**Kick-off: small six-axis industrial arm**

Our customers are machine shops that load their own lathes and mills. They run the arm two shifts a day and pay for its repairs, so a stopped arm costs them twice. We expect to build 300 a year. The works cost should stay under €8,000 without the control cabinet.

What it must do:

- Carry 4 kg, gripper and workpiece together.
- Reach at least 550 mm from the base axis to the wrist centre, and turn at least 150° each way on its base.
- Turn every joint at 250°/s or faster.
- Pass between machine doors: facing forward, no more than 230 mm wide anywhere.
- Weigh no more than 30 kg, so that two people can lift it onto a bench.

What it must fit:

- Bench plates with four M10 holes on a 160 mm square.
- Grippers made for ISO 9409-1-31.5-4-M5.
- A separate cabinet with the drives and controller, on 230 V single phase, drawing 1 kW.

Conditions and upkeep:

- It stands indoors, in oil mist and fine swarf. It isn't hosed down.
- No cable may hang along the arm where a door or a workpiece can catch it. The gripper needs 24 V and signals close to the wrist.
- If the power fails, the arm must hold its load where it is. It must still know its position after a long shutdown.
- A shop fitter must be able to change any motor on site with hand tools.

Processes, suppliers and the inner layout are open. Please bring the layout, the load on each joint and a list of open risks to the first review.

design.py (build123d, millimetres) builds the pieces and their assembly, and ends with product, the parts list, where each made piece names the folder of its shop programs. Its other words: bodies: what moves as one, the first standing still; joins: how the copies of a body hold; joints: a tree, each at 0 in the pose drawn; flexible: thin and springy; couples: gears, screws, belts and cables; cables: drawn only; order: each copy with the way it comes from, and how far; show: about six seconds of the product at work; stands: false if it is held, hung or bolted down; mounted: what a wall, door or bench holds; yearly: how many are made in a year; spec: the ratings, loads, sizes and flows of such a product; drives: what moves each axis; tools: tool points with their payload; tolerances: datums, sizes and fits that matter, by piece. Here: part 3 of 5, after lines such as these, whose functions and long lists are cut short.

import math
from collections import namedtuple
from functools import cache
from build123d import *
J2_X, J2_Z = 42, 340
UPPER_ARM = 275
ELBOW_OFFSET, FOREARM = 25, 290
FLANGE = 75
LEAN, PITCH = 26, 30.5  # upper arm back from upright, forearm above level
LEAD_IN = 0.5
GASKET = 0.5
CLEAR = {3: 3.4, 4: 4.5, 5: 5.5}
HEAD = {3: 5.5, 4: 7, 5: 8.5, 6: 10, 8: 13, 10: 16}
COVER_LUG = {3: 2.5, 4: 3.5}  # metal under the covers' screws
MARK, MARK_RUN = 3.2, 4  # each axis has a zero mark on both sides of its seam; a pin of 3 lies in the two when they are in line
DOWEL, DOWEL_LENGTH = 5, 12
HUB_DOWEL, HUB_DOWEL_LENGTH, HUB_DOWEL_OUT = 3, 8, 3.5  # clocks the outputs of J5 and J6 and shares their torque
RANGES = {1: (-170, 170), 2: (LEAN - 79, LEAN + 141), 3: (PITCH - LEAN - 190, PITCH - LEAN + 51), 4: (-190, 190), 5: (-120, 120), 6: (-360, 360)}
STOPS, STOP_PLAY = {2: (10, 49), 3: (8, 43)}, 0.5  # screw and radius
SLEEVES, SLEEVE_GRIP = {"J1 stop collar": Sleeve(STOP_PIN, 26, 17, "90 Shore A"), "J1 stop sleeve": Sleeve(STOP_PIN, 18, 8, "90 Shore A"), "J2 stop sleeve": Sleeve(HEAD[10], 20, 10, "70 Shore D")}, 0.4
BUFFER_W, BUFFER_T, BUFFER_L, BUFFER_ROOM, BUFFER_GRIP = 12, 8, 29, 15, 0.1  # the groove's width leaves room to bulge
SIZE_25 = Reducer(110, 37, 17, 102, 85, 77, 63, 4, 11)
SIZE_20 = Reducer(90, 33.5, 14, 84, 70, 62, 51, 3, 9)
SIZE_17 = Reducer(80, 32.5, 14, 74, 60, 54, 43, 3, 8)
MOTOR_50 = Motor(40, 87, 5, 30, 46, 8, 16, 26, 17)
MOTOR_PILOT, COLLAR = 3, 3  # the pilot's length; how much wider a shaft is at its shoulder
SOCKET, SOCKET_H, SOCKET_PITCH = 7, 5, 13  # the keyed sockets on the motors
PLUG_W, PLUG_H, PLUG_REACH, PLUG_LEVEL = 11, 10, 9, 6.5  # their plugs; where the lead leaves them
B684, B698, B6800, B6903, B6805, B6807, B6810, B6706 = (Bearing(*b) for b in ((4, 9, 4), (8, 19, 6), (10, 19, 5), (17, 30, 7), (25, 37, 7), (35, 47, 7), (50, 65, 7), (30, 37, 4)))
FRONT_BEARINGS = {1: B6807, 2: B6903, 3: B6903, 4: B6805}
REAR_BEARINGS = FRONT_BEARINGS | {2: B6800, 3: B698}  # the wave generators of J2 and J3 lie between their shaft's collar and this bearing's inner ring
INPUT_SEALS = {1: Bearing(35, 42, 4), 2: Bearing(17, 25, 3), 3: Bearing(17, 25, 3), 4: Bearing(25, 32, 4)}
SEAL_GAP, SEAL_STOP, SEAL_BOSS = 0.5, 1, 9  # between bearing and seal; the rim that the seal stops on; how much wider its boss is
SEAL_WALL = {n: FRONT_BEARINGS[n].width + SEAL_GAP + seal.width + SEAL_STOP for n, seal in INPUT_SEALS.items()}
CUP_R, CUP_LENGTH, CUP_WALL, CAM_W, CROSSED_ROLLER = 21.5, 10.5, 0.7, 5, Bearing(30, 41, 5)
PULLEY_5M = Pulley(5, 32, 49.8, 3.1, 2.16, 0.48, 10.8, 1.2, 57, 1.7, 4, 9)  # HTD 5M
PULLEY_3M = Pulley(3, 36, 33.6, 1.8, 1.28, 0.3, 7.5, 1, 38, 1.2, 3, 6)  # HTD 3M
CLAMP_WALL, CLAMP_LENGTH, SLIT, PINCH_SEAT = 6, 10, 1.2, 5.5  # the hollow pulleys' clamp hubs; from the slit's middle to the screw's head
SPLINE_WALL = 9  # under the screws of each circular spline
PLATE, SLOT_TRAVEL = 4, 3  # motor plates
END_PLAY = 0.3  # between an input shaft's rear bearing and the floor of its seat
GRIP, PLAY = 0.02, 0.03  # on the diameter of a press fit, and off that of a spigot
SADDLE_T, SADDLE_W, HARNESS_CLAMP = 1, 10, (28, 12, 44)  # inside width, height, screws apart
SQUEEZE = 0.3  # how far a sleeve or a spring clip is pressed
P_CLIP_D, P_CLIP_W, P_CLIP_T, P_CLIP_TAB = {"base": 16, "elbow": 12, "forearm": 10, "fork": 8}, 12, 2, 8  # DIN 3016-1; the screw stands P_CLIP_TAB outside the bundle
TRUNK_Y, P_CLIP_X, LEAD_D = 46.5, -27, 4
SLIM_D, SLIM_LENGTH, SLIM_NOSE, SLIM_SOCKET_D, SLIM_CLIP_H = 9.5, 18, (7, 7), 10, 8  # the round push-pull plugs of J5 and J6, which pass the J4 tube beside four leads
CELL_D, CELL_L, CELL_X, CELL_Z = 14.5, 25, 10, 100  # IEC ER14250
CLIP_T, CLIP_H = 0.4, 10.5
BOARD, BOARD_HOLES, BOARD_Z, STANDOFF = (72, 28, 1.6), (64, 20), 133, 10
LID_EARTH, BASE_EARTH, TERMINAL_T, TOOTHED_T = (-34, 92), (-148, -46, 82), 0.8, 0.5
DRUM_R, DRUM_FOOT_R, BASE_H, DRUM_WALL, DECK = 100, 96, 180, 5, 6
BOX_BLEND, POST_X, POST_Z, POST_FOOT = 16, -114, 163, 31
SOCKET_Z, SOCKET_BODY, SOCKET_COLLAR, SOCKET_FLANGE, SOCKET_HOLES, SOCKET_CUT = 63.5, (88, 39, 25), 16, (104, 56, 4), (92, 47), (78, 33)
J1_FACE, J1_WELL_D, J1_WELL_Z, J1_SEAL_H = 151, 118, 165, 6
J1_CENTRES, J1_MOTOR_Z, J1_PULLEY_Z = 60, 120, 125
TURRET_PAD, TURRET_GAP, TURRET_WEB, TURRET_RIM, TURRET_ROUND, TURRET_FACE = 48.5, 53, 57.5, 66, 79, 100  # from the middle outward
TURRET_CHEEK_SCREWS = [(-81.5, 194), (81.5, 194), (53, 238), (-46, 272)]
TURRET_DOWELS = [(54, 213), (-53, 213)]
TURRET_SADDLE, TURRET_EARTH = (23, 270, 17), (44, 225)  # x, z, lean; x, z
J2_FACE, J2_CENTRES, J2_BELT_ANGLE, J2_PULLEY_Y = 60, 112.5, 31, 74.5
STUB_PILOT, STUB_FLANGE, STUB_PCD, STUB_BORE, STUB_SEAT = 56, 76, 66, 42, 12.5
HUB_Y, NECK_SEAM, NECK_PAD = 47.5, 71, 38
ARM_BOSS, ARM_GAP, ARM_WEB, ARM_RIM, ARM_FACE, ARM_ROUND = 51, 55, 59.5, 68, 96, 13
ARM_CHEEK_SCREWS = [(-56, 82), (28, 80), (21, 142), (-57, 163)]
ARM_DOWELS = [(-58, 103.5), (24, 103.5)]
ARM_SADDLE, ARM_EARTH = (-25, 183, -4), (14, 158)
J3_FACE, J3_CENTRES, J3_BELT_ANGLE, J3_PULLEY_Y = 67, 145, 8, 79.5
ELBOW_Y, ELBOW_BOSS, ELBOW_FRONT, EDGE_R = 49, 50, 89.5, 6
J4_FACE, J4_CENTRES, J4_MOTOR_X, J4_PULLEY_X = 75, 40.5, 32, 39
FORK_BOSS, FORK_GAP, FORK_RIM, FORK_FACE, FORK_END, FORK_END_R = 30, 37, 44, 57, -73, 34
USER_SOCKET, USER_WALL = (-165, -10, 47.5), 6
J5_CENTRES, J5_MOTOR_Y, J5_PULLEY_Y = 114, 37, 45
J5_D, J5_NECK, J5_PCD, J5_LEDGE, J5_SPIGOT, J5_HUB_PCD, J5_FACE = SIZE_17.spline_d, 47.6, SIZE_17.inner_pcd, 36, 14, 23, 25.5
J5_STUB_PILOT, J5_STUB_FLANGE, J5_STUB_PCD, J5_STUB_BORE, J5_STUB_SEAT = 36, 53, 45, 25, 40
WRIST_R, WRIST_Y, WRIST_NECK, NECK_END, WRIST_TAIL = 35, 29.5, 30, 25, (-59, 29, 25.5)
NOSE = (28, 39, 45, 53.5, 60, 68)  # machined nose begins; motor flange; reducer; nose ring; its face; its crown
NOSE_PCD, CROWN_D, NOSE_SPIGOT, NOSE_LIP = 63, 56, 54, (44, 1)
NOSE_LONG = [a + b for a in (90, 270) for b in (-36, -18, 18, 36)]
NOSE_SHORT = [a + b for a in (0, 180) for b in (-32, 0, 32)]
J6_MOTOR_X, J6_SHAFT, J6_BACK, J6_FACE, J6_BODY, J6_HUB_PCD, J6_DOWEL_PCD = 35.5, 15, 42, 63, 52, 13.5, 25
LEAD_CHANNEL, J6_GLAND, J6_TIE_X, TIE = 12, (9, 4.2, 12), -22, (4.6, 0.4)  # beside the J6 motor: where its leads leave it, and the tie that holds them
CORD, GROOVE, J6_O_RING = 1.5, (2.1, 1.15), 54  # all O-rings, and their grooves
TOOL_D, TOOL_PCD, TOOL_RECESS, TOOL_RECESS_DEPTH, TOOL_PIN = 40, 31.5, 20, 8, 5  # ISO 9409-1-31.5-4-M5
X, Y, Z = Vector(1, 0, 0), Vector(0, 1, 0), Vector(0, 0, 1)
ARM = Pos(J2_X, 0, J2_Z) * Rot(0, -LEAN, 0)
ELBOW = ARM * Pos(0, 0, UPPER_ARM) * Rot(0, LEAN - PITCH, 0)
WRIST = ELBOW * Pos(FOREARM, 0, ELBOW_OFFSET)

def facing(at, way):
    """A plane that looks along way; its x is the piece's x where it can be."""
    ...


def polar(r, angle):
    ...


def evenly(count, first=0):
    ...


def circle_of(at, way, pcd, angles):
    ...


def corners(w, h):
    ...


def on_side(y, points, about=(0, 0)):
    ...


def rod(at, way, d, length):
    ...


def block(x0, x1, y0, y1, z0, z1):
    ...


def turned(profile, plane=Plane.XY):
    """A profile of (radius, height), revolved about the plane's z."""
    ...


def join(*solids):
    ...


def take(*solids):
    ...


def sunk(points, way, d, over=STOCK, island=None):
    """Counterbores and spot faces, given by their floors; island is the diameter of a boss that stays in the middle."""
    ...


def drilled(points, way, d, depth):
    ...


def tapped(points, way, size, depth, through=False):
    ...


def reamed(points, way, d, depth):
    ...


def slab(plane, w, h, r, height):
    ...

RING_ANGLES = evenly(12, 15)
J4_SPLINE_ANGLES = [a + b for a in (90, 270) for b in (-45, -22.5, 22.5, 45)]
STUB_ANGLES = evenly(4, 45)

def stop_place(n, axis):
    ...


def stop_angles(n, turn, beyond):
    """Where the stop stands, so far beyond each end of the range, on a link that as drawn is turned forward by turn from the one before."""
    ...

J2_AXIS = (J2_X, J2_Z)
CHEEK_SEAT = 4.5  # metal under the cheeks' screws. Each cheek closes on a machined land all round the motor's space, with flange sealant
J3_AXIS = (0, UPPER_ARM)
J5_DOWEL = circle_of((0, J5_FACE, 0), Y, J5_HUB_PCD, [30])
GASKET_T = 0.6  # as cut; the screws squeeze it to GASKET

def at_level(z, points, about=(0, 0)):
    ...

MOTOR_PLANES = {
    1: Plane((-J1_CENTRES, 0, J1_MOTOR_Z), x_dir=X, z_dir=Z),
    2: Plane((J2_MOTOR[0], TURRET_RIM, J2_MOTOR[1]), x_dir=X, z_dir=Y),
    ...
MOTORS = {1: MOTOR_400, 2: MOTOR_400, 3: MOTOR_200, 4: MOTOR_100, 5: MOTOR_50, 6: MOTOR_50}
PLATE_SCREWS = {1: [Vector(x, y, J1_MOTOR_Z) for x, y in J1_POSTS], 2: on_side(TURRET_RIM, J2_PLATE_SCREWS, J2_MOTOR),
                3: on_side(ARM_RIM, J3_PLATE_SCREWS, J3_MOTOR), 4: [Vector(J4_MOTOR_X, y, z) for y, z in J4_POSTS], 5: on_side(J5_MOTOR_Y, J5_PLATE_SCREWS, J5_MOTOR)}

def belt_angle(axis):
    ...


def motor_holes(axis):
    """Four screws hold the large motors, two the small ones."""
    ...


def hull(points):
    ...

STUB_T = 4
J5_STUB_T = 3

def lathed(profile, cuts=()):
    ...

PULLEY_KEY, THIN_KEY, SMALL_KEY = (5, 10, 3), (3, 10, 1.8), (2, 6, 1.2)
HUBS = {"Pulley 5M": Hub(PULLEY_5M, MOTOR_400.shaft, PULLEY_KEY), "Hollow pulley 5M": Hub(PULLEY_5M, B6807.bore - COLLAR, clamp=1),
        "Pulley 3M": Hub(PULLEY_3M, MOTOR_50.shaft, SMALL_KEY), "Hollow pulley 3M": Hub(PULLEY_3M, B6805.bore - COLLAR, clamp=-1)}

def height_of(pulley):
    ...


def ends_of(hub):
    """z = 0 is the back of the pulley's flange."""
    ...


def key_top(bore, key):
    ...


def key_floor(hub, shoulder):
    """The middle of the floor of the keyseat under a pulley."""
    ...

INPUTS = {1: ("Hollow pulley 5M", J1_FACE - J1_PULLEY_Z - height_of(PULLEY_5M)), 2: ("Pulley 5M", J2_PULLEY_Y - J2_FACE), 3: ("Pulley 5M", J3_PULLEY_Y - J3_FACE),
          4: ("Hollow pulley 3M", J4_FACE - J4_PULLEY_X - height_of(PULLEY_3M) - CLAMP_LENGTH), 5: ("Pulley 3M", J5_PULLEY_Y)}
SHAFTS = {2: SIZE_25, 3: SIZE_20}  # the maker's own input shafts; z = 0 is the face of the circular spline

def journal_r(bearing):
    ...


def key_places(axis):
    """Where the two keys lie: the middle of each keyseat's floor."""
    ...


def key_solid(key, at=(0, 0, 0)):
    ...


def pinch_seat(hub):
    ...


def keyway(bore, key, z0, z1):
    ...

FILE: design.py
# The wrist's nose: z is the wrist's x.
NOSE_SEAL = (TOOL_D, 47, 4)
NOSE_SEAL_Z = J6_FACE - 1
PILOT_STEP = J6_MOTOR_X + GROOVE[1]  # takes the O-ring round the motor's pilot
MOTOR_FLANGE_PROFILE = ([(NOSE_SPIGOT / 2 - LEAD_IN, J6_MOTOR_X), ((NOSE_SPIGOT - PLAY) / 2, J6_MOTOR_X + LEAD_IN), ((NOSE_SPIGOT - PLAY) / 2, NOSE[1]), (WRIST_R - 0.3, NOSE[1]), (WRIST_R, NOSE[1] + 0.3), (WRIST_R, NOSE[2] - 0.3), (WRIST_R - 0.3, NOSE[2])],
                        [(J6_BODY / 2 + LEAD_IN, NOSE[2]), (J6_BODY / 2, NOSE[2] - LEAD_IN), (J6_BODY / 2, J6_BACK - 0.3), (MOTOR_50.pilot / 2, J6_BACK - 0.3),
                         (MOTOR_50.pilot / 2, PILOT_STEP + 0.3), (MOTOR_50.pilot / 2 + 0.3, PILOT_STEP), (MOTOR_50.pilot / 2 + GROOVE[0], PILOT_STEP), (MOTOR_50.pilot / 2 + GROOVE[0], J6_MOTOR_X)])
MOTOR_FLANGE_CUTS = [
    drilled(circle_of((0, 0, NOSE[2]), Z, NOSE_PCD, NOSE_LONG), Z, CLEAR[3], NOSE[2] - NOSE[1]),
    tapped(circle_of((0, 0, NOSE[2]), Z, NOSE_PCD, NOSE_SHORT), Z, 3, NOSE[2] - NOSE[1], through=True),
    tapped(at_level(J6_BACK - 0.3, [(-x, -y) for x, y in motor_holes(6)]), Z, 4, J6_BACK - 0.3 - J6_MOTOR_X, through=True),
]
NOSE_RING_PROFILE = ([(WRIST_R - 0.3, NOSE[3]), (WRIST_R, NOSE[3] + 0.3), (WRIST_R, NOSE[4] - 0.5), (WRIST_R - 0.5, NOSE[4]), (CROWN_D / 2, NOSE[4]), (CROWN_D / 2, NOSE[5] - 1.5), (CROWN_D / 2 - 1.5, NOSE[5]),
                      (NOSE_LIP[0] / 2, NOSE[5]), (NOSE_LIP[0] / 2, NOSE[5] + NOSE_LIP[1])],
                     [(TOOL_D / 2 + 0.5, NOSE[5] + NOSE_LIP[1]), (TOOL_D / 2 + 0.5, NOSE_SEAL_Z + NOSE_SEAL[2]), (NOSE_SEAL[1] / 2, NOSE_SEAL_Z + NOSE_SEAL[2]), (NOSE_SEAL[1] / 2, NOSE_SEAL_Z), (NOSE_SEAL[1] / 2 + LEAD_IN, NOSE_SEAL_Z - LEAD_IN),
                      (J6_BODY / 2, NOSE_SEAL_Z - LEAD_IN), (J6_BODY / 2, NOSE[3] + LEAD_IN), (J6_BODY / 2 + LEAD_IN, NOSE[3])])
NOSE_RING_CUTS = [
    drilled(circle_of((0, 0, NOSE[3]), Z, NOSE_PCD, NOSE_LONG + NOSE_SHORT), -Z, CLEAR[3], NOSE[4] - NOSE[3]),
    sunk(circle_of((0, 0, NOSE[5] - 1), Z, 48, [90]), Z, MARK, 1),  # the zero mark of J6, in line with the tool flange's pin hole
]
TOOL_FLOOR, TOOL_BACK, HUB_R = FLANGE - TOOL_RECESS_DEPTH, J6_FACE - 1.5, CROSSED_ROLLER.bore / 2
J6_DOWEL = circle_of((0, 0, J6_FACE), Z, J6_DOWEL_PCD, [270])
TOOL_PROFILE = ([(TOOL_D / 2 - LEAD_IN, TOOL_BACK), (TOOL_D / 2, TOOL_BACK + LEAD_IN), (TOOL_D / 2, FLANGE - LEAD_IN), (TOOL_D / 2 - LEAD_IN, FLANGE)],
                [(TOOL_RECESS / 2 + LEAD_IN, FLANGE), (TOOL_RECESS / 2, FLANGE - LEAD_IN), (TOOL_RECESS / 2, TOOL_FLOOR), (3, TOOL_FLOOR), (3, J6_FACE), (HUB_R, J6_FACE), (HUB_R, TOOL_BACK + 0.3), (HUB_R + 0.3, TOOL_BACK)])
TOOL_CUTS = [
    tapped(circle_of((0, 0, FLANGE), Z, TOOL_PCD, evenly(4, 45)), Z, 5, 7.5),
    reamed(circle_of((0, 0, FLANGE), Z, TOOL_PCD, [90]), Z, TOOL_PIN, 6),
    drilled(circle_of((0, 0, TOOL_FLOOR), Z, J6_HUB_PCD, evenly(6)), Z, CLEAR[3], TOOL_FLOOR - J6_FACE),
    reamed(J6_DOWEL, -Z, HUB_DOWEL + PLAY, HUB_DOWEL_OUT + 0.5),
]


def make_wrist_motor_flange():
    return lathed(MOTOR_FLANGE_PROFILE, MOTOR_FLANGE_CUTS)


def make_nose_ring():
    return lathed(NOSE_RING_PROFILE, NOSE_RING_CUTS)


def make_tool_flange():
    return lathed(TOOL_PROFILE, TOOL_CUTS)


# ================================================================ bought parts
KEY_SIZE = {3: 2.5, 4: 3, 5: 4, 6: 5, 8: 6, 10: 8}


def hexagon(flats, z0, z1):
    return Solid.extrude(Face(Wire.make_polygon([(*polar(flats / math.sqrt(3), a), z0) for a in evenly(6)])), Z * (z1 - z0))


def threaded(size, length):
    return [(0, -length), (0.38 * size, -length), (size / 2, 0.12 * size - length)]


@cache
def cap_screw(size, length):
    with BuildPart() as screw:
        join(turned([*threaded(size, length), (size / 2, 0), (HEAD[size] / 2, 0), (HEAD[size] / 2, 0.9 * size), (0.45 * HEAD[size], size), (0, size)]))
        take(hexagon(KEY_SIZE[size], 0.45 * size, size))
    return screw.part


@cache
def button_screw(size, length):
    with BuildPart() as screw:
        join(turned([*threaded(size, length), (size / 2, 0), (0.95 * size, 0), (0.95 * size, 0.08 * size), (0.86 * size, 0.22 * size), (0.42 * size, 0.55 * size), (0, 0.55 * size)]))
        take(hexagon(size / 2 + 0.5, 0.22 * size, size))
    return screw.part


@cache
def countersunk_screw(size, length):
    with BuildPart() as screw:
        join(turned([*threaded(size, length), (size / 2, -0.62 * size), (1.12 * size, 0), (0, 0)]))
        take(hexagon(size / 2 + 0.5, -0.44 * size, 1))
    return screw.part


@cache
def set_screw(size, length):
    with BuildPart() as screw:
        join(turned([*threaded(size, length), (size / 2, 0), (0, 0)]))
        take(hexagon(size / 2, -0.39 * length, 1))
    return screw.part


def make_dowel(d, length):
    r, c = d / 2, d / 10
    return lathed(([(r - c, 0), (r, c), (r, length - c), (r - c, length)], [(0, length), (0, 0)]))


def make_stop_sleeve(name):
    on, d, length, _ = SLEEVES[name]
    return annulus(on - SLEEVE_GRIP, d, 0, length)


def make_key(key):
    with BuildPart() as part:
        join(key_solid(key))
    return part.part


def annulus(inner, outer, z0, z1):
    return lathed(([(outer / 2, z0), (outer / 2, z1)], [(inner / 2, z1), (inner / 2, z0)]))


RING_EDGE, RACEWAY = 0.3, 0.2  # the balls, which hold a bearing's rings together, are drawn as a rib of the outer ring in the inner ring's raceway


def race(b):
    return b.bore + 0.32 * (b.d - b.bore)


def raceway(b, play=0):
    r, low, high = race(b) / 2 + play, 0.4 * b.width + play, 0.6 * b.width - play
    return [(r, low), (r - RACEWAY, low), (r - RACEWAY, high), (r, high)]


@cache
def inner_ring(b):
    r, c = b.bore / 2, RING_EDGE
    return lathed(([(race(b) / 2, 0), *raceway(b), (race(b) / 2, b.width)], [(r + c, b.width), (r, b.width - c), (r, c), (r + c, 0)]))


@cache
def outer_ring(b):
    r, rim, c = race(b) / 2 + 0.03, b.d / 2, RING_EDGE
    return lathed(([(r + 1, 0), (rim - c, 0), (rim, c), (rim, b.width - c), (rim - c, b.width), (r + 1, b.width)], [(r + 1, b.width - 0.3), (r, b.width - 0.3), *raceway(b, 0.03)[::-1], (r, 0.3), (r + 1, 0.3)]))


def o_ring(bore):
    with BuildPart() as ring:
        Torus((bore + CORD) / 2, CORD / 2)
    return ring.part


def o_ring_bores(unit):
    """On the circular spline's face, and on the back of the outer ring."""
    return unit.cup + 2, unit.outer_pcd - 12


def groove(bore, z0, z1):
    return annulus(bore + CORD - GROOVE[0], bore + CORD + GROOVE[0], z0, z1)


def make_lip_seal(bore, d, width):
    r = bore / 2
    return lathed(([(d / 2, 0), (d / 2, width), (r + 0.6, width)], [(r + 0.6, 2), (r, 1.5), (r + 0.6, 0.6), (r + 1.4, 0.6), (r + 1.4, width - 1.2), (d / 2 - 1.2, width - 1.2), (d / 2 - 1.2, 0)]))


# Strain wave units with a crossed roller bearing. z = 0 is the face of the circular spline; the unit lies below it.
def make_flexspline(unit):
    back, cup, r = -unit.length, unit.cup / 2, unit.spline_d / 2 + 0.05
    mid = back + unit.ring / 2 + 1
    with BuildPart() as flexspline:
        join(turned([(cup - 0.7, back), (unit.d / 2 - LEAD_IN, back), (unit.d / 2 - 0.01, back + LEAD_IN), (unit.d / 2 - 0.01, back + unit.ring), (r, back + unit.ring), (r, mid + 3), (r + 2, mid + 3), (r + 2, mid - 3), (r, mid - 3),
                     (r, back + 2), (cup, back + 2), (cup, -2), (cup - 0.7, -2)]))
        take(*[rod(p, Z, unit.screw + 0.5, unit.ring) for p in circle_of((0, 0, back), Z, unit.outer_pcd, RING_ANGLES)], groove(o_ring_bores(unit)[1], back, back + GROOVE[1]))
    return flexspline.part


SPLINE_THREAD = 9


def make_circular_spline(unit, angles=RING_ANGLES):
    r, mid = unit.spline_d / 2 - 0.01, -unit.length + unit.ring / 2 + 1
    with BuildPart() as spline:
        join(turned([(unit.cup / 2 + 0.05, 2.5 - unit.length), (r, 2.5 - unit.length), (r, mid - 2.95), (r + 2, mid - 2.95), (r + 2, mid + 2.95), (r, mid + 2.95), (r, -LEAD_IN), (r - LEAD_IN, 0), (unit.cup / 2 + 0.05, 0)]))
        take(*[rod(p, -Z, unit.screw, SPLINE_THREAD) for p in circle_of((0, 0, 0), Z, unit.inner_pcd, angles)], groove(o_ring_bores(unit)[0], -GROOVE[1], 0))
    return spline.part


def make_wave_generator(unit, key):
    r, cam = unit.bore / 2, unit.cup / 2 - 0.75
    with BuildPart() as generator:
        join(turned([(r, -unit.length), (6.5, -unit.length), (6.5, 2 - unit.length), (r + 4, 4 - unit.length), (r + 4, -11), (cam, -11), (cam, -3), (r + 5, -3), (r + 5, -2), (r + 0.4, -2), (r, -2.4)]))
        take(keyway(unit.bore, key, -18, 0))
    return generator.part


def make_hollow_wave_generator(axis, unit, bore):
    bearing, hub, shoulder = FRONT_BEARINGS[axis], HUBS[INPUTS[axis][0]], INPUTS[axis][1]
    r, seat, cam, back, end = journal_r(bearing), (hub.bore - PLAY) / 2, unit.cup / 2 - 0.75, END_PLAY - unit.length, shoulder + height_of(hub.pulley) + CLAMP_LENGTH + 0.5
    with BuildPart() as generator:
        join(turned([(0, back - bearing.width), (r - 0.4, back - bearing.width), (r, back - bearing.width + 0.4), (r, back), (r + 1.6, back), (r + 1.6, -11), (cam, -11), (cam, -3), (r + 1.6, -3), (r + 1.6, 0),
                     (r, 0), (r, shoulder - 1), (r - LEAD_IN, shoulder), (seat, shoulder), (seat, end - 0.4), (seat - 0.4, end), (0, end)]))
        take(rod((0, 0, end), -Z, bore, 100))
    return generator.part


# The unit of J5: z is the wrist's y. Its input shaft runs in a bearing in the output hub and in one in the end wall, on both sides of the cam.
J5_CUP, HUB_THREAD = 32, 6.5
J5_SCREW_SEAT = J5_CUP + CUP_LENGTH  # the back of the toothed ring
J5_BEARINGS = {"684": (B684, J5_CUP + 1 - B684.width), "6800": (B6800, FORK_RIM - B6800.width)}


def dowel_hole(at, way):
    return rod(at, way, HUB_DOWEL - GRIP, HUB_DOWEL_LENGTH - HUB_DOWEL_OUT)


def make_j5_circular_spline():
    r, cup, hub, seat = J5_D / 2 - 0.01, CUP_R + 0.05, HUB_R + 0.04, B6800.d / 2
    land, wall, boss_ = J5_FACE + 0.5, J5_CUP + CUP_LENGTH + 0.05, J5_BEARINGS["6800"][1]
    with BuildPart() as spline:
        join(turned([(hub, land), (J5_NECK / 2 - LEAD_IN, land), (J5_NECK / 2, land + LEAD_IN), (J5_NECK / 2, J5_LEDGE), (r, J5_LEDGE), (r, FORK_RIM), (seat, FORK_RIM), (seat, boss_), (seat + 2, boss_), (seat + 2, wall),
                     (cup, wall), (cup, land + CROSSED_ROLLER.width), (hub, land + CROSSED_ROLLER.width)]))
        for p in circle_of((0, 0, J5_SCREW_SEAT), Z, J5_PCD, evenly(6, 30)):
            take(rod(p, -Z, CLEAR[3], J5_SCREW_SEAT - J5_LEDGE), rod(p, Z, 6.4, 5))
        take(rod((J5_PCD / 2, 0, J5_LEDGE), Z, 3, FORK_RIM - J5_LEDGE))
    return spline.part


def make_j5_flexspline():
    r, spigot, mouth = HUB_R - 0.01, (J5_SPIGOT - PLAY) / 2, J5_CUP + CUP_LENGTH
    with BuildPart() as flexspline:
        join(turned([(0, J5_FACE - 3), (spigot - 0.3, J5_FACE - 3), (spigot, J5_FACE - 2.7), (spigot, J5_FACE), (r, J5_FACE), (r, J5_CUP), (CUP_R, J5_CUP), (CUP_R, mouth), (CUP_R - CUP_WALL, mouth), (CUP_R - CUP_WALL, J5_CUP + 1), (0, J5_CUP + 1)]))
        take(rod((0, 0, J5_CUP + 1), -Z, B684.d, B684.width), rod((0, 0, J5_CUP + 1), -Z, B684.d - 2, B684.width + 0.5))
        take(*[rod(p, Z, 3, HUB_THREAD) for p in circle_of((0, 0, J5_FACE), Z, J5_HUB_PCD, evenly(6))], dowel_hole(*circle_of((0, 0, J5_FACE), Z, J5_HUB_PCD, [30]), Z))
    return flexspline.part


def make_j5_wave_generator():
    hub, (tip, front) = HUBS["Pulley 3M"], [z for _, z in J5_BEARINGS.values()]
    rear, journal, seat, cam = B684.bore / 2, B6800.bore / 2, (hub.bore - PLAY) / 2, CUP_R - CUP_WALL - 0.05
    mouth, end, web = J5_CUP + CUP_LENGTH, J5_PULLEY_Y + height_of(hub.pulley), J5_CUP + 2.5
    with BuildPart() as generator:
        join(turned([(0, tip), (rear, tip), (rear, tip + B684.width), (rear + 0.7, tip + B684.width), (rear + 0.7, web), (cam - 5, web), (cam - 5, mouth - CAM_W), (cam, mouth - CAM_W), (cam, mouth), (journal + 7.5, mouth), (journal + 7.5, front - 1),
                     (journal + 1, front - 1), (journal + 1, front), (journal, front), (journal, J5_PULLEY_Y), (seat, J5_PULLEY_Y), (seat, end - 0.4), (seat - 0.4, end), (0, end)]), key_solid(hub.key, key_floor(hub, J5_PULLEY_Y)))
    return generator.part


# The unit of J6: z is the wrist's x. Its wave generator is keyed on the motor's shaft, and an end screw holds it against the shoulder.
J6_CUP, J6_LIFT, J6_CAP = NOSE[2], 8, 1.5


def make_j6_circular_spline():
    r, cup, hub, land = J6_BODY / 2 - 0.01, CUP_R + 0.05, HUB_R + 0.04, TOOL_BACK - 0.5
    with BuildPart() as spline:
        join(turned([(cup, J6_BACK), (r, J6_BACK), (r, NOSE[2]), (WRIST_R, NOSE[2]), (WRIST_R, NOSE[3]), (r, NOSE[3]), (r, land), (hub, land), (hub, land - CROSSED_ROLLER.width), (cup, land - CROSSED_ROLLER.width)]))
        take(*[rod(p, Z, CLEAR[3], NOSE[3] - NOSE[2]) for p in circle_of((0, 0, NOSE[2]), Z, NOSE_PCD, NOSE_LONG + NOSE_SHORT)])
        take(groove(J6_O_RING, NOSE[2], NOSE[2] + GROOVE[1]), groove(J6_O_RING, NOSE[3] - GROOVE[1], NOSE[3]))
    return spline.part


def make_j6_flexspline():
    r, floor = HUB_R - 0.01, J6_CUP + CUP_LENGTH
    with BuildPart() as flexspline:
        join(turned([(0, J6_FACE), (r - 0.3, J6_FACE), (r, J6_FACE - 0.3), (r, floor), (CUP_R, floor), (CUP_R, J6_CUP), (CUP_R - CUP_WALL, J6_CUP), (CUP_R - CUP_WALL, floor - 1), (0, floor - 1)]))
        take(*[rod(p, -Z, 3, HUB_THREAD) for p in circle_of((0, 0, J6_FACE), Z, J6_HUB_PCD, evenly(6))], dowel_hole(*J6_DOWEL, -Z))
    return flexspline.part


def make_j6_wave_generator():
    r, cam, back, end = MOTOR_50.shaft / 2, CUP_R - CUP_WALL - 0.05, J6_MOTOR_X + J6_LIFT, J6_MOTOR_X + J6_SHAFT
    with BuildPart() as generator:
        join(turned([(r + 0.3, back), (r + 4, back), (r + 4, J6_CUP), (cam, J6_CUP), (cam, J6_CUP + CAM_W - LEAD_IN), (cam - LEAD_IN, J6_CUP + CAM_W), (r + 4, J6_CUP + CAM_W), (r + 4, end + J6_CAP),
                     (CLEAR[3] / 2, end + J6_CAP), (CLEAR[3] / 2, end + 0.2), (r, end + 0.2), (r, back + 0.3)]))
        take(keyway(MOTOR_50.shaft, SMALL_KEY, back, end))
    return generator.part


# Servo motors. z = 0 is the flange's face, and the shaft points to +z. Both sockets are on the encoder's housing; J6 has flying leads instead.
LIFTS = {1: J1_PULLEY_Z - J1_MOTOR_Z, 2: J2_PULLEY_Y - TURRET_RIM, 3: J3_PULLEY_Y - ARM_RIM, 4: J4_PULLEY_X - J4_MOTOR_X, 5: J5_PULLEY_Y - J5_MOTOR_Y, 6: J6_LIFT}  # from the face to the shaft's shoulder
PLUGS, LATCH, LATCH_W = {"Power plug": 1, "Signal plug": -1}, 0.45, 3  # the side that each has its key on
END_THREAD = 7.5  # in the shaft of the J6 motor


def stator_length(m):
    return m.length - m.brake - m.encoder


def motor_hub(m):
    return "Pulley 5M" if m.frame > 50 else "Pulley 3M"


def socket_planes(axis):
    """Of the power and brake socket, and of the encoder's: z looks out of the motor, and an angled plug's lead leaves along x."""
    m = MOTORS[axis]
    if axis in (2, 3):
        across, out = (X, -Y) if axis == 2 else (-Y, X)
        return [Plane(across * s * SOCKET_PITCH / 2 - Z * m.length, x_dir=out, z_dir=-Z) for s in (-1, 1)]
    return [Plane((m.frame / 2 - 3, s * SOCKET_PITCH / 2, PLUG_H / 2 + 2 - m.length), x_dir=Z, z_dir=X) for s in (-1, 1)] if axis < 6 else []


def socket_solid(side):
    half = SOCKET / 2
    with BuildPart() as socket:
        join(block(-half, half, -half, half, -1, SOCKET_H))
        take(block(-half, LATCH - half, -LATCH_W / 2 - 0.1, LATCH_W / 2 + 0.1, 0, 2.05), block(half - 1, half, side, side * 2.2, 0, SOCKET_H))  # for the latch and for the key
    return socket.part


def make_plug(side):
    half, back = SOCKET / 2 + 0.05, -PLUG_H / 2
    with BuildPart() as plug:
        join(block(back, -back, -PLUG_W / 2, PLUG_W / 2, 0, PLUG_REACH))
        take(block(-half, half, -half, half, 0, SOCKET_H))
        take(block(back, -half, -LATCH_W / 2 - 0.5, LATCH_W / 2 + 0.5, 0, PLUG_REACH - 1.5), block(-half, 0.5 - half, -LATCH_W / 2, LATCH_W / 2, 0, PLUG_REACH - 1.5))
        with BuildSketch(Plane.XZ):  # the latch: an arm with a barb
            Polygon((-half - 0.8, PLUG_REACH - 1), (-half - 0.8, 0.3), (-half, 0.3), (LATCH - half, 1.6), (LATCH - half, 2), (-half, 2), (-half, PLUG_REACH - 1), align=None)
        extrude(amount=LATCH_W / 2, both=True)
        join(block(half - 0.9, half, side * 1.1, side * 2.1, 0, SOCKET_H))
    return plug.part


def slim_key(side, play=0):
    r, deep = SLIM_NOSE[0] / 2, SLIM_NOSE[1]
    return block(-0.6 - play, 0.6 + play, side * (r - 0.4), side * (r + 0.5 + play), -deep - play, 0)


def slim_bore(side):
    """What a slim plug enters; z = 0 is the socket's mouth."""
    r, deep = SLIM_NOSE[0] / 2 + 0.05, SLIM_NOSE[1] + 0.2
    return turned([(0, 0), (r + 0.4, 0), (r, -0.4), (r, 1.85 - deep), (r + LATCH, 1.85 - deep), (r + LATCH, -deep), (0, -deep)]).fuse(slim_key(side, 0.1))


def make_slim_plug(side):
    r, deep = SLIM_NOSE[0] / 2, SLIM_NOSE[1]
    barb = turned([(r - 0.6, -deep), (r, -deep), (r + LATCH, 1.3 - deep), (r + LATCH, 1.6 - deep), (r - 0.6, 1.6 - deep)]) & block(0, SLIM_D, -1, 1, -deep, 0)
    with BuildPart() as plug:
        join(turned([(0, 0), (r - 0.6, 0), (r - 0.6, -deep), (r, -deep), (r, 0), (SLIM_D / 2, 0), (SLIM_D / 2, SLIM_LENGTH - 5), (LEAD_D / 2 + 1, SLIM_LENGTH), (0, SLIM_LENGTH)]), barb, slim_key(side))
        take(*[block(0, SLIM_D, s, 1.4 * s, -deep, 0) for s in (-1, 1)])  # frees the latch
    return plug.part


def make_slim_socket(side):
    with BuildPart() as socket:
        join(turned([(0, -SLIM_LENGTH), (LEAD_D / 2 + 1, -SLIM_LENGTH), (SLIM_SOCKET_D / 2, 2 - SLIM_LENGTH), (SLIM_SOCKET_D / 2, 0), (0, 0)]))
        take(slim_bore(side))
    return socket.part


def motor_case(m):
    with BuildSketch() as case:
        Rectangle(m.frame, m.frame)
        with PolarLocations(m.pcd / 2 + 5, 4, 45):
            SlotOverall(18.4, 8.4, mode=Mode.SUBTRACT)
    return case.sketch


def rotor_d(m):
    return 0.52 * m.frame


@cache
def make_stator(m):
    with BuildPart() as stator:
        extrude(motor_case(m), amount=-stator_length(m))
        join(slab(Plane.XY.offset(-m.flange), m.frame, m.frame, m.frame / 10, m.flange), rod((0, 0, 0), Z, m.pilot - 0.02, MOTOR_PILOT))
        take(rod((0, 0, MOTOR_PILOT), -Z, m.shaft + COLLAR + 0.05, 20), rod((0, 0, 0), -Z, m.shaft + 0.05, 100), rod((0, 0, -9), -Z, rotor_d(m) + 0.8, stator_length(m) - 14))
        take(*[rod((*polar(m.pcd / 2, a), 0), -Z, CLEAR[4], m.flange) for a in evenly(4, 45)])
    return stator.part


def make_rotor(axis):
    m, lift = MOTORS[axis], LIFTS[axis]
    hub, end = HUBS[motor_hub(m)], J6_SHAFT if axis == 6 else m.shaft_length
    r, collar, top, bottom = (m.shaft - PLAY) / 2, (m.shaft + COLLAR - PLAY) / 2, -11, 5.05 - stator_length(m)
    with BuildPart() as rotor:
        join(turned([(0, 8 - m.length), (3, 8 - m.length), (3, m.encoder - m.length + 1), (r, m.encoder - m.length + 1), (r, bottom), (collar, bottom), (collar, bottom + 2), (rotor_d(m) / 2, bottom + 2), (rotor_d(m) / 2, top),
                     (collar + 1, top), (collar + 1, top + 1.95), (collar, top + 1.95), (collar, lift), (r, lift), (r, end - 0.4), (r - 0.4, end), (0, end)]))
        join(key_solid(hub.key, key_floor(hub, lift) if axis < 6 else (m.shaft / 2 - hub.key[2], 0, (lift + end) / 2)))
        if axis == 6:
            take(rod((0, 0, end), -Z, 3, END_THREAD))
    return rotor.part


@cache
def make_brake(m):
    with BuildPart() as brake:
        extrude(motor_case(m).moved(Pos(0, 0, -stator_length(m))), amount=-m.brake)
        take(rod((0, 0, 0), -Z, m.shaft + 0.4, m.length))
    return brake.part


def make_encoder(axis):
    m = MOTORS[axis]
    r, top, pad = m.frame / 2 - 3, m.encoder - m.length, (SOCKET_PITCH + PLUG_W) / 2
    sockets = [plane.location * (slim_bore if axis == 5 else socket_solid)(side) for plane, side in zip(socket_planes(axis), PLUGS.values())]
    with BuildPart() as encoder:
        join(turned([(0, -m.length), (r - 1.5, -m.length), (r, 1.5 - m.length), (r, top), (3.2, top), (3.2, 7.5 - m.length), (0, 7.5 - m.length)]))
        if axis not in (2, 3):
            join(block(r / 2, r, -pad, pad, 1.5 - m.length, top))
        if axis == 6:
            join(block(r / 2, m.frame / 2 + J6_GLAND[1], -J6_GLAND[0] / 2, J6_GLAND[0] / 2, top - J6_GLAND[2], top))
        else:
            (take if axis == 5 else join)(*sockets)
    return encoder.part


def make_belt(p, centres):
    """Its back, from the motor's pulley at the origin along x; its teeth, which lie in the pulleys' grooves, are left out"""
    with BuildPart() as belt:
        with BuildSketch():
            with Locations((centres / 2, 0)):
                SlotCenterToCenter(centres, p.tip + 2 * p.back)
                SlotCenterToCenter(centres, p.tip, mode=Mode.SUBTRACT)
        extrude(amount=p.belt / 2, both=True)
    return belt.part


INSERT_DEPTH = 15


def make_base_connector():
    """z = 0 lies on the lid; the hood points to +z, the contact insert into the box."""
    w, h, deep = SOCKET_BODY
    with BuildPart() as connector:
        join(slab(Plane.XY, *SOCKET_FLANGE[:2], 5, SOCKET_FLANGE[2]), slab(Plane.XY, w + 4, h + 4, 10, SOCKET_COLLAR))
        fillet(connector.edges().group_by(Axis.Z)[-1], 1.5)
        join(slab(Plane.XY, w, h, 8, deep))
        fillet(connector.edges().group_by(Axis.Z)[-1], 2)
        join(slab(Plane.XY.offset(-INSERT_DEPTH), SOCKET_CUT[0] - 1, SOCKET_CUT[1] - 1, 3, INSERT_DEPTH))
        take(slab(Plane.XY.offset(deep - 10), w - 7, h - 7, 5, 10), *[rod((x, y, 0), Z, CLEAR[4], 10) for x, y in corners(*SOCKET_HOLES)])
        with Locations((0, 0, deep - 10)), GridLocations(6, 4.6, 12, 6):
            Box(1.6, 1.6, 7, align=(Align.CENTER, Align.CENTER, Align.MIN))
    return connector.part


USER_THREAD, USER_CAP, USER_RIBS = 7, (14, 19), 12
USER_PLANE = Plane((0, 0, -USER_THREAD), x_dir=-Y, z_dir=-Z)


def make_user_socket():
    """With its ribbed screw cap on, and a socket behind its thread."""
    r, top = USER_CAP[0] / 2, USER_CAP[1]
    rear = USER_PLANE.location * socket_solid(PLUGS["Signal plug"])
    with BuildPart() as socket:
        join(turned([(0, -USER_THREAD), (6, -USER_THREAD), (6, 6), (r, 6), (r, top - 1), (r - 1, top), (0, top)]), hexagon(13, 0, 5), rear)
        take(*[rod((*polar(r + 0.3, a), 8), Z, 1.6, top) for a in evenly(USER_RIBS)])
    return socket.part


def make_cable_tie():
    """Round the J6 motor, with a turn round its two leads, and its lock in a corner of the case."""
    (width, t), half = TIE, MOTOR_50.frame / 2
    with BuildSketch() as inside:
        Polygon(*hull([(round(v.X, 3), round(v.Y, 3)) for v in motor_case(MOTOR_50).vertices()]), align=None)
        with Locations((half, 0)):
            RectangleRounded(2 * LEAD_D, 2 * LEAD_D, LEAD_D / 2)
    with BuildPart() as tie:
        with BuildSketch():
            add(inside.sketch)
            offset(amount=t)
            add(inside.sketch, mode=Mode.SUBTRACT)
            with PolarLocations(MOTOR_50.pcd / 2, 1, 135):
                Rectangle(2.6, 6)
        extrude(amount=width / 2, both=True)
    return tie.part


def make_cell():
    return lathed(([(CELL_D / 2, -CELL_L / 2), (CELL_D / 2, CELL_L / 2)], [(0, CELL_L / 2), (0, -CELL_L / 2)]))


def make_spring_clip(d, height, foot):
    with BuildPart() as clip:
        with BuildSketch(Plane.XZ):
            for grow, mode in ((CLIP_T, Mode.ADD), (0, Mode.SUBTRACT)):
                with Locations((0, height)):
                    Circle((d - SQUEEZE) / 2 + grow, mode=mode)
                    Rectangle(foot + 2 * grow, height - CLIP_T + grow, align=(Align.CENTER, Align.MAX), mode=mode)
            Rectangle(20, height + d / 4, align=(Align.CENTER, Align.MIN), mode=Mode.INTERSECT)
        extrude(amount=6, both=True)
        take(rod((0, 0, 0), Z, CLEAR[3], 1))
    return clip.part


def make_clamp_sleeve(leads):
    """A slit rubber insert for two rows of leads, which the clamp presses onto its pad and onto them."""
    width, height, _ = HARNESS_CLAMP
    with BuildPart() as sleeve:
        with BuildSketch(Plane.XZ), Locations((0, height / 2)):
            RectangleRounded(width, height + 2 * SQUEEZE, 2.5)
            RectangleRounded(leads / 2 * LEAD_D, 2 * LEAD_D, 1.5, mode=Mode.SUBTRACT)
        extrude(amount=SADDLE_W / 2 + 1, both=True)
    return sleeve.part


def make_p_clip(link):
    """z = 0 is the face that it is screwed to, and the harness runs along x."""
    r = P_CLIP_D[link] / 2
    with BuildPart() as clip:
        with BuildSketch(Plane.YZ):
            with Locations((r + P_CLIP_TAB, 0)):
                Rectangle(r + P_CLIP_TAB + 4.5, P_CLIP_T, align=(Align.MAX, Align.MIN))
            with Locations((r + P_CLIP_TAB, r + P_CLIP_T)):
                Circle(r + P_CLIP_T)
                Circle(r, mode=Mode.SUBTRACT)
        extrude(amount=P_CLIP_W / 2, both=True)
        take(rod((0, 0, 0), Z, CLEAR[4], P_CLIP_T))
    return clip.part


BARREL_D, BARREL_END = 3.6, 12


def make_ring_terminal():
    with BuildPart() as terminal:
        join(rod((0, 0, 0), Z, 8, TERMINAL_T), block(-1.4, 1.4, 0, BARREL_END - 4, 0, TERMINAL_T), rod((0, BARREL_END, BARREL_D / 2 - 0.1), -Y, BARREL_D, 5))
        take(rod((0, 0, 0), Z, 4.3, TERMINAL_T))
    return terminal.part


def make_toothed_washer():  # drawn pressed flat
    return annulus(4.3, 8, 0, TOOTHED_T)


def make_standoff():
    return annulus(3, 4.2, 0, STANDOFF)


# ================================================================ where each copy lies, and what it moves with
PLACES, BODIES, JOINS, JOINTS, COUPLES = {}, {"base": []}, [], [], []
FLIP = Rot(180, 0, 0)  # turns z round and keeps x


def place(body, piece, *spots):
    """Sets copies of a piece on a body, and gives their names."""
    before = len(PLACES.setdefault(piece, []))
    PLACES[piece] += spots
    names = [f"{piece}-{before + k + 1}" for k in range(len(spots))]
    BODIES.setdefault(body, []).extend(names)
    return names


def heads(link, points, way):
    return [link * facing(p, way).location for p in points]


def ring_of(frame, pcd, angles, z=0):
    return [frame * Pos(*polar(pcd / 2, a), z) for a in angles]


def way_of(frame, way=Z):
    return [round(v, 6) for v in (frame * Pos(way)).position - frame.position]


def put(names, frame=None, way=Z, travel=60):
    return {"put": list(names)} if frame is None else {"put": list(names), "from": way_of(frame, way), "travel": travel}


def group(name, *steps):
    return {"group": name, "steps": list(steps)}


def bearing(name, frame, housing, shaft, pressed, seat):
    """A ball bearing between two bodies. Its "inner" or its "outer" ring is pressed to seat; the other ring is a sliding fit."""
    rings = place(housing, f"{name} outer ring", frame) + place(shaft, f"{name} inner ring", frame)
    JOINS.append([rings[pressed == "inner"], seat, "press"])
    return rings


def hinge(name, on, moves, frame, travel=None):
    JOINTS.append({"name": name, "type": "hinge", "on": on, "moves": moves, "at": list(frame.position), "axis": way_of(frame), **({"range": list(travel)} if travel else {})})


WORLD = Pos()
LINKS = ["base", "turret", "upper arm", "elbow", "forearm", "wrist", "flange"]
FRAMES = [WORLD, WORLD, ARM, ELBOW, WRIST, WRIST, WRIST]
CASTINGS = [place(body, name, frame)[0] for body, name, frame in zip(LINKS, ["Base", "Turret", "Upper arm", "Elbow housing", "Forearm", "Wrist body"], FRAMES)]
NOSE_FRAME = WRIST * facing((0, 0, 0), X).location

# The frames of J1 to J4 lie on the faces of their circular splines, and those of J5 and J6 at the wrist's centre; z points to the input, but at J6 to the tool.
AXES = {1: facing((0, 0, J1_FACE), -Z).location, 2: facing((J2_X, J2_FACE, J2_Z), Y).location, 3: ARM * facing((0, J3_FACE, UPPER_ARM), Y).location,
        4: ELBOW * facing((J4_FACE, 0, ELBOW_OFFSET), -X).location, 5: WRIST * facing((0, 0, 0), Y).location, 6: NOSE_FRAME}
RATIOS = {1: 80, 2: 100, 3: 80, 4: 80, 5: 80, 6: 50}
RATINGS = {1: (63, 137, 375), 2: (67, 157, 300), 3: (34, 74, 375), 4: (18, 43, 450), 5: (7.8, 23, 450), 6: (5.4, 18, 720)}  # N m rated, N m peak, degrees a second: the lesser of the reducer's limit and the motor's torque at 70% efficiency
UNITS = {1: SIZE_25, 2: SIZE_25, 3: SIZE_20, 4: SIZE_17}

BELTS = {1: (PULLEY_5M, J1_CENTRES), 2: (PULLEY_5M, J2_CENTRES), 3: (PULLEY_5M, J3_CENTRES), 4: (PULLEY_3M, J4_CENTRES), 5: (PULLEY_3M, J5_CENTRES)}
MOTOR_FRAMES = {n: FRAMES[n - 1] * plane.location for n, plane in MOTOR_PLANES.items()}
SET_SCREW = {4: 5, 3: 3}  # lengths
CLOCKED = {1: 270, 2: 0, 3: 0, 4: 180, 5: 0}  # each input pulley's screw stands where a driver reaches it
for n in AXES:
    hinge(f"J{n}", LINKS[n - 1], LINKS[n], AXES[n], RANGES[n])


def pulley_on(body, piece, frame):
    """A pulley with its set screw or pinch screw."""
    p, bore, key, clamp = HUBS[piece]
    screw = frame * (facing(pinch_seat(HUBS[piece]), -Y) if clamp else facing((key_top(bore, key) + SET_SCREW[p.screw], 0, p.flange + p.width / 2), X)).location
    return place(body, piece, frame), place(body, "Pinch screw, thread lock" if clamp else f"Set screw M{p.screw}, thread lock", screw), screw


def motor(n):
    """A servo motor with its brake and encoder, and the screws that hold it."""
    fixed, frame, m = LINKS[n - 1], MOTOR_FRAMES[n], MOTORS[n]
    parts = [place(f"J{n} motor" if part == "rotor" else fixed, f"J{n} motor {part}", frame)[0] for part in ("stator", "rotor", "brake", "encoder")]
    screws = place(fixed, "Motor screw, thread lock", *[frame * Pos(x, y, -m.flange) * FLIP for x, y in motor_holes(n)])
    hinge(f"J{n} motor", fixed, f"J{n} motor", frame)
    return parts, screws


def belt_drive(n):
    """Motor, plate, pulleys and belt of an axis: the steps that fit the input's pulley, the motor and the belt."""
    fixed, link, frame, (piece, shoulder) = LINKS[n - 1], FRAMES[n - 1], MOTOR_FRAMES[n], INPUTS[n]
    height, inboard = height_of(BELTS[n][0]), n in (1, 4)  # the motors of J1 and J4 face their reducers
    parts, screws = motor(n)
    plate = place(fixed, f"J{n} motor plate", frame)
    driver, grub, grub_at = pulley_on(f"J{n} motor", motor_hub(MOTORS[n]), frame * Pos(0, 0, LIFTS[n]))
    driven, driven_grub, driven_grub_at = pulley_on(f"J{n} input", piece, AXES[n] * Rot(0, 0, CLOCKED[n]) * (Pos(0, 0, shoulder - ends_of(HUBS[piece])[0]) if inboard else Pos(0, 0, shoulder + height) * FLIP))
    if HUBS[piece].clamp:
        JOINS.append([driven[0], f"J{n} wave generator-1", "clamp"])
    belt = place(fixed, f"J{n} belt", frame * Pos(0, 0, LIFTS[n] + height / 2) * Rot(0, 0, belt_angle(n)))
    hinge(f"J{n} input", fixed, f"J{n} input", AXES[n])
    COUPLES.extend([{"follows": f"J{n} input", "drive": f"J{n}", "ratio": -RATIOS[n], "between": [f"J{n} wave generator-1", f"J{n} flexspline-1"], "unit": True},
                    {"follows": f"J{n} motor", "drive": f"J{n} input", "between": driver + driven, "belt": belt[0]}])
    side = {1: -Z, 4: -X}.get(n, Y)
    holds = place(fixed, "Plate screw, thread lock", *heads(link, [at + side * (0 if inboard else PLATE) for at in PLATE_SCREWS[n]], side))
    way_in = {"put": [f"@J{n} drive"], "path": [[0, 0, -4], [6.5, 0, 0], [0, 0, -170]]} if n == 1 else put([f"@J{n} drive"], link, side, 170)
    drive = [group(f"J{n} drive", put(parts), put(plate, frame), put(screws, frame, -Z, 130), put(driver, frame), put(grub, grub_at, Z, 40)), way_in, put(holds, link, side, 140 if inboard else 100)]
    # No belt climbs a flange under tension. Those of J1 and J4 hang on the open end of the hollow pulley, and the motor's pulley enters them with its open end first;
    # the others go round the input's pulley, and then over the open end of the motor's, with the motor slid in.
    laid_on = {"put": belt, "in_place": "wound"}
    return [put(driven, AXES[n], Z, 160 if inboard else 30), put(driven_grub, driven_grub_at, Z, {1: 170, 4: 90}.get(n, 30)), *([laid_on, *drive] if inboard else [*drive, laid_on])]


Gear = namedtuple("Gear", "steps seal screws")
NUMBERS = {B698: 698, B6800: 6800, B6903: 6903, B6805: 6805, B6807: 6807}


def hat_gear(n):
    """The reducer of J1 to J4. Gives the steps that build it into the link that it moves, that of its seal, and that of the screws of its circular spline."""
    fixed, moving, frame, unit, spin = LINKS[n - 1], LINKS[n], AXES[n], UNITS[n], AXES[n] * Rot(0, 0, CLOCKED[n])
    output = frame * Rot(0, 0, {2: -LEAN, 3: LEAN - PITCH}.get(n, 0))
    parts = place(moving, f"J{n} flexspline", output) + place(fixed, f"J{n} circular spline", frame) + place(f"J{n} input", f"J{n} wave generator", spin)
    face_ring, back_ring = [place(body, f"O-ring {bore}", frame * Pos(0, 0, z)) for body, bore, z in zip((fixed, moving), o_ring_bores(unit), (-GROOVE[1] / 2, GROOVE[1] / 2 - unit.length))]
    ring_screws = place(moving, f"Ring screw M{unit.screw}, thread lock", *ring_of(output, unit.outer_pcd, RING_ANGLES, unit.ring - unit.length))
    spline_screws_ = (place(fixed, "J4 spline screw, thread lock", *ring_of(frame, unit.inner_pcd, J4_SPLINE_ANGLES, SEAL_WALL[4])) if n == 4 else
                      place(fixed, f"Spline screw M{unit.screw}, thread lock", *ring_of(frame, unit.inner_pcd, RING_ANGLES, SPLINE_WALL)))
    seal = place(fixed, f"Input seal {INPUT_SEALS[n].bore}", frame * Pos(0, 0, FRONT_BEARINGS[n].width + SEAL_GAP))
    JOINS.append([seal[0], CASTINGS[n - 1], "press"])
    shaft = place(f"J{n} input", f"J{n} input shaft", spin) if n in SHAFTS else parts[2:]
    rear = REAR_BEARINGS[n]
    front, rear_rings = [bearing(f"Bearing {NUMBERS[size]}", frame * Pos(0, 0, z), housing, f"J{n} input", "inner", shaft[0])
                         for size, z, housing in ((FRONT_BEARINGS[n], 0, fixed), (rear, END_PLAY * (n not in SHAFTS) - unit.length - rear.width, moving))]
    # Both bearings are pressed up to their shoulders while the shaft stands on the anvil with its other end.
    if n in SHAFTS:
        key = place(f"J{n} input", f"J{n} gear key", spin * Pos(key_places(n)[1]))
        tube, front_on = [], [group(f"J{n} shaft", put(shaft), put(front, frame), put(key, spin, X, 15)), put([f"@J{n} shaft"], frame, Z, 70)]
    else:
        tube, front_on = [put(place(moving, f"J{n} cable tube", frame * Pos(0, 0, -unit.length - rear.width)), frame, Z, 110)], [put(front, frame)]
        JOINS.append([f"J{n} cable tube-1", CASTINGS[n], "press"])
    gear = group(f"J{n} gear", put(parts), *front_on, put(rear_rings, frame, -Z), put(face_ring, frame), put(back_ring, frame, -Z))
    return Gear([*tube, gear, put([f"@J{n} gear"], frame, Z, 120), put(ring_screws, frame, Z, 80)], put(seal, frame, -Z, 140), put(spline_screws_, frame, Z, 170 if n in (1, 4) else 40))


def cover(body, link, name, gasket, s, rim, screws, size):
    """A side cover with its gasket and screws."""
    seal = place(body, gasket, link * facing((0, s * (rim + GASKET / 2) + GASKET_T / 2, 0), -Y).location)
    lid = place(body, f"{name} cover, {'far' if s > 0 else 'near'}", link)
    screws = place(body, f"Cover screw M{size}", *heads(link, on_side(s * (rim + GASKET + COVER_LUG[size]), screws), s * Y))
    return [put(names, link, s * Y, 60) for names in (seal, lid, screws)]


CLAMPING = []  # the steps that wait for the harness


def sleeve_on(stop, body, name, frame):
    sleeve = place(body, name, frame)
    JOINS.append([sleeve[0], stop[0], "press"])
    return put(sleeve, frame, Z, 30)


def hard_stop(n, body, frame):
    screw_ = place(body, f"J{n} stop screw, thread lock", frame)
    return [put(screw_, frame, Z, 30), *([sleeve_on(screw_, body, "J2 stop sleeve", frame)] if n == 2 else [])]


def on_cheek(link, at, y):
    """The frame of a clamp or an earth point on the near side of a link: the harness runs along its y."""
    return FRAMES[link] * facing((at[0], y, at[1]), -Y).location * Rot(0, 0, -at[2])


Cheek = namedtuple("Cheek", "bearing dowels steps")


def near_cheek(n, name, pad, screws, dowels, saddle, rim):
    """The cheek that closes the fork of J2 or J3, with its stop, its stub and a harness clamp. The support bearing and the dowels have steps of their own."""
    body, link, inner = LINKS[n - 1], FRAMES[n - 1], TURRET_PAD if n == 2 else ARM_BOSS
    axis = AXES[n] * Pos(0, 0, -(J2_FACE if n == 2 else J3_FACE)) * FLIP
    seat = axis * Pos(0, 0, inner + STUB_SEAT)
    pins = place(body, "Dowel", *heads(link, on_side(DOWEL_LENGTH / 2 - pad, dowels), -Y))
    JOINS.extend([pin, CASTINGS[n - 1], "press"] for pin in pins)
    cheek, stub = place(body, name, link), place(body, "Support stub", seat)
    stop = hard_stop(n, body, *heads(link, on_side(-inner, [stop_place(n, J2_AXIS if n == 2 else J3_AXIS)]), Y))
    support = bearing("Bearing 6810", axis * Pos(0, 0, (HUB_Y if n == 2 else ELBOW_BOSS) - B6810.width), LINKS[n], body, "outer", CASTINGS[n])
    clamp = on_cheek(n - 1, saddle, -rim)
    clamping = place(body, f"Clamp sleeve, {body}", clamp), place(body, "Harness clamp", clamp), place(body, "Clamp screw, thread lock", *ring_of(clamp, HARNESS_CLAMP[2], (0, 180), SADDLE_T))
    CLAMPING.extend(put(names, link, -Y, 70) for names in clamping)
    rest = [place(body, "Cheek screw, thread lock", *heads(link, on_side(-pad - CHEEK_SEAT, screws), -Y)), stub, place(body, "Stub screw, thread lock", *ring_of(seat, STUB_PCD, STUB_ANGLES, STUB_T))]
    return Cheek(put(support, link, -Y, 70), put(pins, link, -Y, 70), [group(f"J{n} cheek", put(cheek), *stop), *[put(names, link, -Y, 70) for names in ([f"@J{n} cheek"], *rest)]])


def pulley_key(n):
    spin = AXES[n] * Rot(0, 0, CLOCKED[n])
    return {"put": place(f"J{n} input", "Pulley key", spin * Pos(key_places(n)[0])), "path": [way_of(spin, X * 3.2), way_of(spin, Z * 30)]}


# ---------------------------------------------------------------- base and J1
# Seals, dowels, tubes and support bearings are pressed into each casting while it lies alone on the press, so that no force goes through a reducer.
gears = {n: hat_gear(n) for n in UNITS}
cheeks = {2: near_cheek(2, "Turret cheek", TURRET_PAD, TURRET_CHEEK_SCREWS, TURRET_DOWELS, TURRET_SADDLE, TURRET_RIM),
          3: near_cheek(3, "Upper arm cheek", NECK_PAD, ARM_CHEEK_SCREWS, ARM_DOWELS, ARM_SADDLE, ARM_RIM)}
j1_seal = place("base", "J1 lip seal", Pos(0, 0, BASE_H - J1_SEAL_H + 1.5))
JOINS.append([j1_seal[0], "Base-1", "press"])  # the lip seals are sold oversize and drawn as fitted
stop_pin = place("base", "J1 stop pin", Pos(POST_X, 0, POST_Z))
JOINS.append([stop_pin[0], "Base-1", "press"])
ORDER = [put(["Base-1"]), gears[1].seal, put(j1_seal, WORLD), put(stop_pin, WORLD),
         sleeve_on(stop_pin, "base", "J1 stop collar", Pos(POST_X, 0, POST_Z)), sleeve_on(stop_pin, "base", "J1 stop sleeve", Pos(POST_X, 0, BASE_H)),
         group("turret", put(["Turret-1"]), gears[2].seal, cheeks[2].dowels, *gears[1].steps), put(["@turret"], WORLD, Z, 90), gears[1].screws, *belt_drive(1)]

# ---------------------------------------------------------------- J2 and J3
ORDER += [group("upper arm", put(["Upper arm-1"]), cheeks[2].bearing, gears[3].seal, cheeks[3].dowels, *gears[2].steps), put(["@upper arm"], WORLD, -Y, 200),
          gears[2].screws, pulley_key(2), *belt_drive(2), *cheeks[2].steps]
groove_floor, (first_end, last_end) = ELBOW * facing((0, BUFFER_T - ELBOW_BOSS, 0), -Y).location, stop_angles(3, LEAN - PITCH, STOP_PLAY)
buffers = place("elbow", "J3 buffer", groove_floor * Rot(0, 0, first_end) * Pos(0, 0, BUFFER_T) * FLIP, groove_floor * Rot(0, 0, last_end))
JOINS += [[buffer, "Elbow housing-1", "press"] for buffer in buffers]
ORDER += [group("elbow", put(["Elbow housing-1"]), cheeks[3].bearing, gears[4].seal, put(buffers, groove_floor), *gears[3].steps), put(["@elbow"], WORLD, -Y, 200),
          gears[3].screws, pulley_key(3), *belt_drive(3)]

# ---------------------------------------------------------------- J4
ORDER += [group("forearm", put(["Forearm-1"]), *gears[4].steps), put(["@forearm"], WRIST, X, 90), gears[4].screws, *belt_drive(4), *cheeks[3].steps]

# ---------------------------------------------------------------- J5
j5_gear = place("wrist", "J5 flexspline", AXES[5]) + place("forearm", "J5 circular spline", AXES[5]) + place("J5 input", "J5 wave generator", AXES[5])
for (number, (_, z)), housing in zip(J5_BEARINGS.items(), ("wrist", "forearm")):
    j5_gear += [place(body, f"J5 input bearing {number} {ring} ring", AXES[5] * Pos(0, 0, z))[0] for body, ring in ((housing, "outer"), ("J5 input", "inner"))]
j5_dowel = place("wrist", "Hub dowel", *heads(WRIST, [J5_DOWEL[0] - Y * HUB_DOWEL_OUT], Y))
JOINS.append([j5_dowel[0], j5_gear[0], "press"])
j5_seat = AXES[5] * FLIP * Pos(0, 0, J5_STUB_SEAT)
j5_stub = place("forearm", "Wrist stub", j5_seat)
j5_support = bearing("Bearing 6706", AXES[5] * Pos(0, 0, -WRIST_Y), "wrist", "forearm", "outer", "Wrist body-1")
ORDER += [group("wrist", put(["Wrist body-1"]), put(j5_support, WRIST, -Y)), put(["@wrist"], WRIST, X, 130),
          group("J5 gear", put(j5_gear), put(j5_dowel, WRIST, -Y)), put(["@J5 gear"], WRIST, Y),
          put(place("forearm", "J5 unit screw, thread lock", *ring_of(AXES[5], J5_PCD, evenly(6, 30), J5_SCREW_SEAT)), WRIST, Y),
          put(place("wrist", "J5 hub screw, thread lock", *[at * FLIP for at in ring_of(AXES[5], J5_HUB_PCD, evenly(6), MOTOR_50.frame / 2 + 1.6)]), WRIST, -Y, 100), *belt_drive(5)]

# ---------------------------------------------------------------- J6
j6_motor, j6_motor_screws = motor(6)
j6_gear = place("flange", "J6 flexspline", NOSE_FRAME) + place("wrist", "J6 circular spline", NOSE_FRAME)
j6_generator = place("J6 motor", "J6 wave generator", MOTOR_FRAMES[6] * Pos(0, 0, -J6_MOTOR_X))
COUPLES.append({"follows": "J6 motor", "drive": "J6", "ratio": -RATIOS[6], "between": [j6_generator[0], j6_gear[0]], "unit": True})
nose_ring, nose_seal = place("wrist", "Nose ring", NOSE_FRAME), place("wrist", "J6 lip seal", NOSE_FRAME * Pos(0, 0, NOSE_SEAL_Z))
j6_dowel = place("flange", "Hub dowel", *heads(NOSE_FRAME, [J6_DOWEL[0] + Z * HUB_DOWEL_OUT], -Z))
JOINS += [[nose_seal[0], nose_ring[0], "press"], [j6_dowel[0], j6_gear[0], "press"]]
pilot_ring, back_ring, front_ring = [place("wrist", f"O-ring {bore}", NOSE_FRAME * Pos(0, 0, z + GROOVE[1] / 2)) for bore, z in ((MOTOR_50.pilot, J6_MOTOR_X), (J6_O_RING, NOSE[2]), (J6_O_RING, NOSE[3] - GROOVE[1]))]
j6_tie = place("wrist", "Cable tie", MOTOR_FRAMES[6] * Pos(0, 0, J6_TIE_X - J6_MOTOR_X))
JOINS.append([j6_tie[0], j6_motor[2], "tie"])
ORDER += [group("J6 drive", put(j6_motor), put(pilot_ring, NOSE_FRAME), put(place("wrist", "Wrist motor flange", NOSE_FRAME), NOSE_FRAME), put(j6_motor_screws, NOSE_FRAME, -Z, 110), {"put": j6_tie, "in_place": "tied"},
                put(j6_generator, NOSE_FRAME), put(place("J6 motor", "Generator screw, thread lock", NOSE_FRAME * Pos(0, 0, J6_MOTOR_X + J6_SHAFT + J6_CAP)), NOSE_FRAME),
                group("J6 gear", put(j6_gear), put(j6_dowel, NOSE_FRAME), put(back_ring, NOSE_FRAME, -Z), put(front_ring, NOSE_FRAME)), put(["@J6 gear"], NOSE_FRAME),
                group("nose", put(nose_ring), put(nose_seal, NOSE_FRAME, -Z)), put(["@nose"], NOSE_FRAME),
                put(place("wrist", "Short nose screw, thread lock", *ring_of(NOSE_FRAME, NOSE_PCD, NOSE_SHORT, NOSE[4])), NOSE_FRAME),
                put(place("flange", "Tool flange", NOSE_FRAME), NOSE_FRAME), put(place("flange", "Flange screw, thread lock", *ring_of(NOSE_FRAME, J6_HUB_PCD, evenly(6), TOOL_FLOOR)), NOSE_FRAME)),
          put(["@J6 drive"], NOSE_FRAME, Z, 120), put(place("wrist", "Long nose screw, thread lock", *ring_of(NOSE_FRAME, NOSE_PCD, NOSE_LONG, NOSE[4])), NOSE_FRAME),
          put(j5_stub, WRIST, -Y), put(place("forearm", "Wrist stub screw, thread lock", *ring_of(j5_seat, J5_STUB_PCD, STUB_ANGLES, J5_STUB_T)), WRIST, -Y),
          put(place("forearm", "User socket", WRIST * Pos(USER_SOCKET)), WRIST)]

# ---------------------------------------------------------------- the harness's fittings
# The harness is threaded from the base up before these go on; the order leaves cables out
PLUG_FRAMES = {n: [MOTOR_FRAMES[n] * plane.location for plane in socket_planes(n)] for n in BELTS}
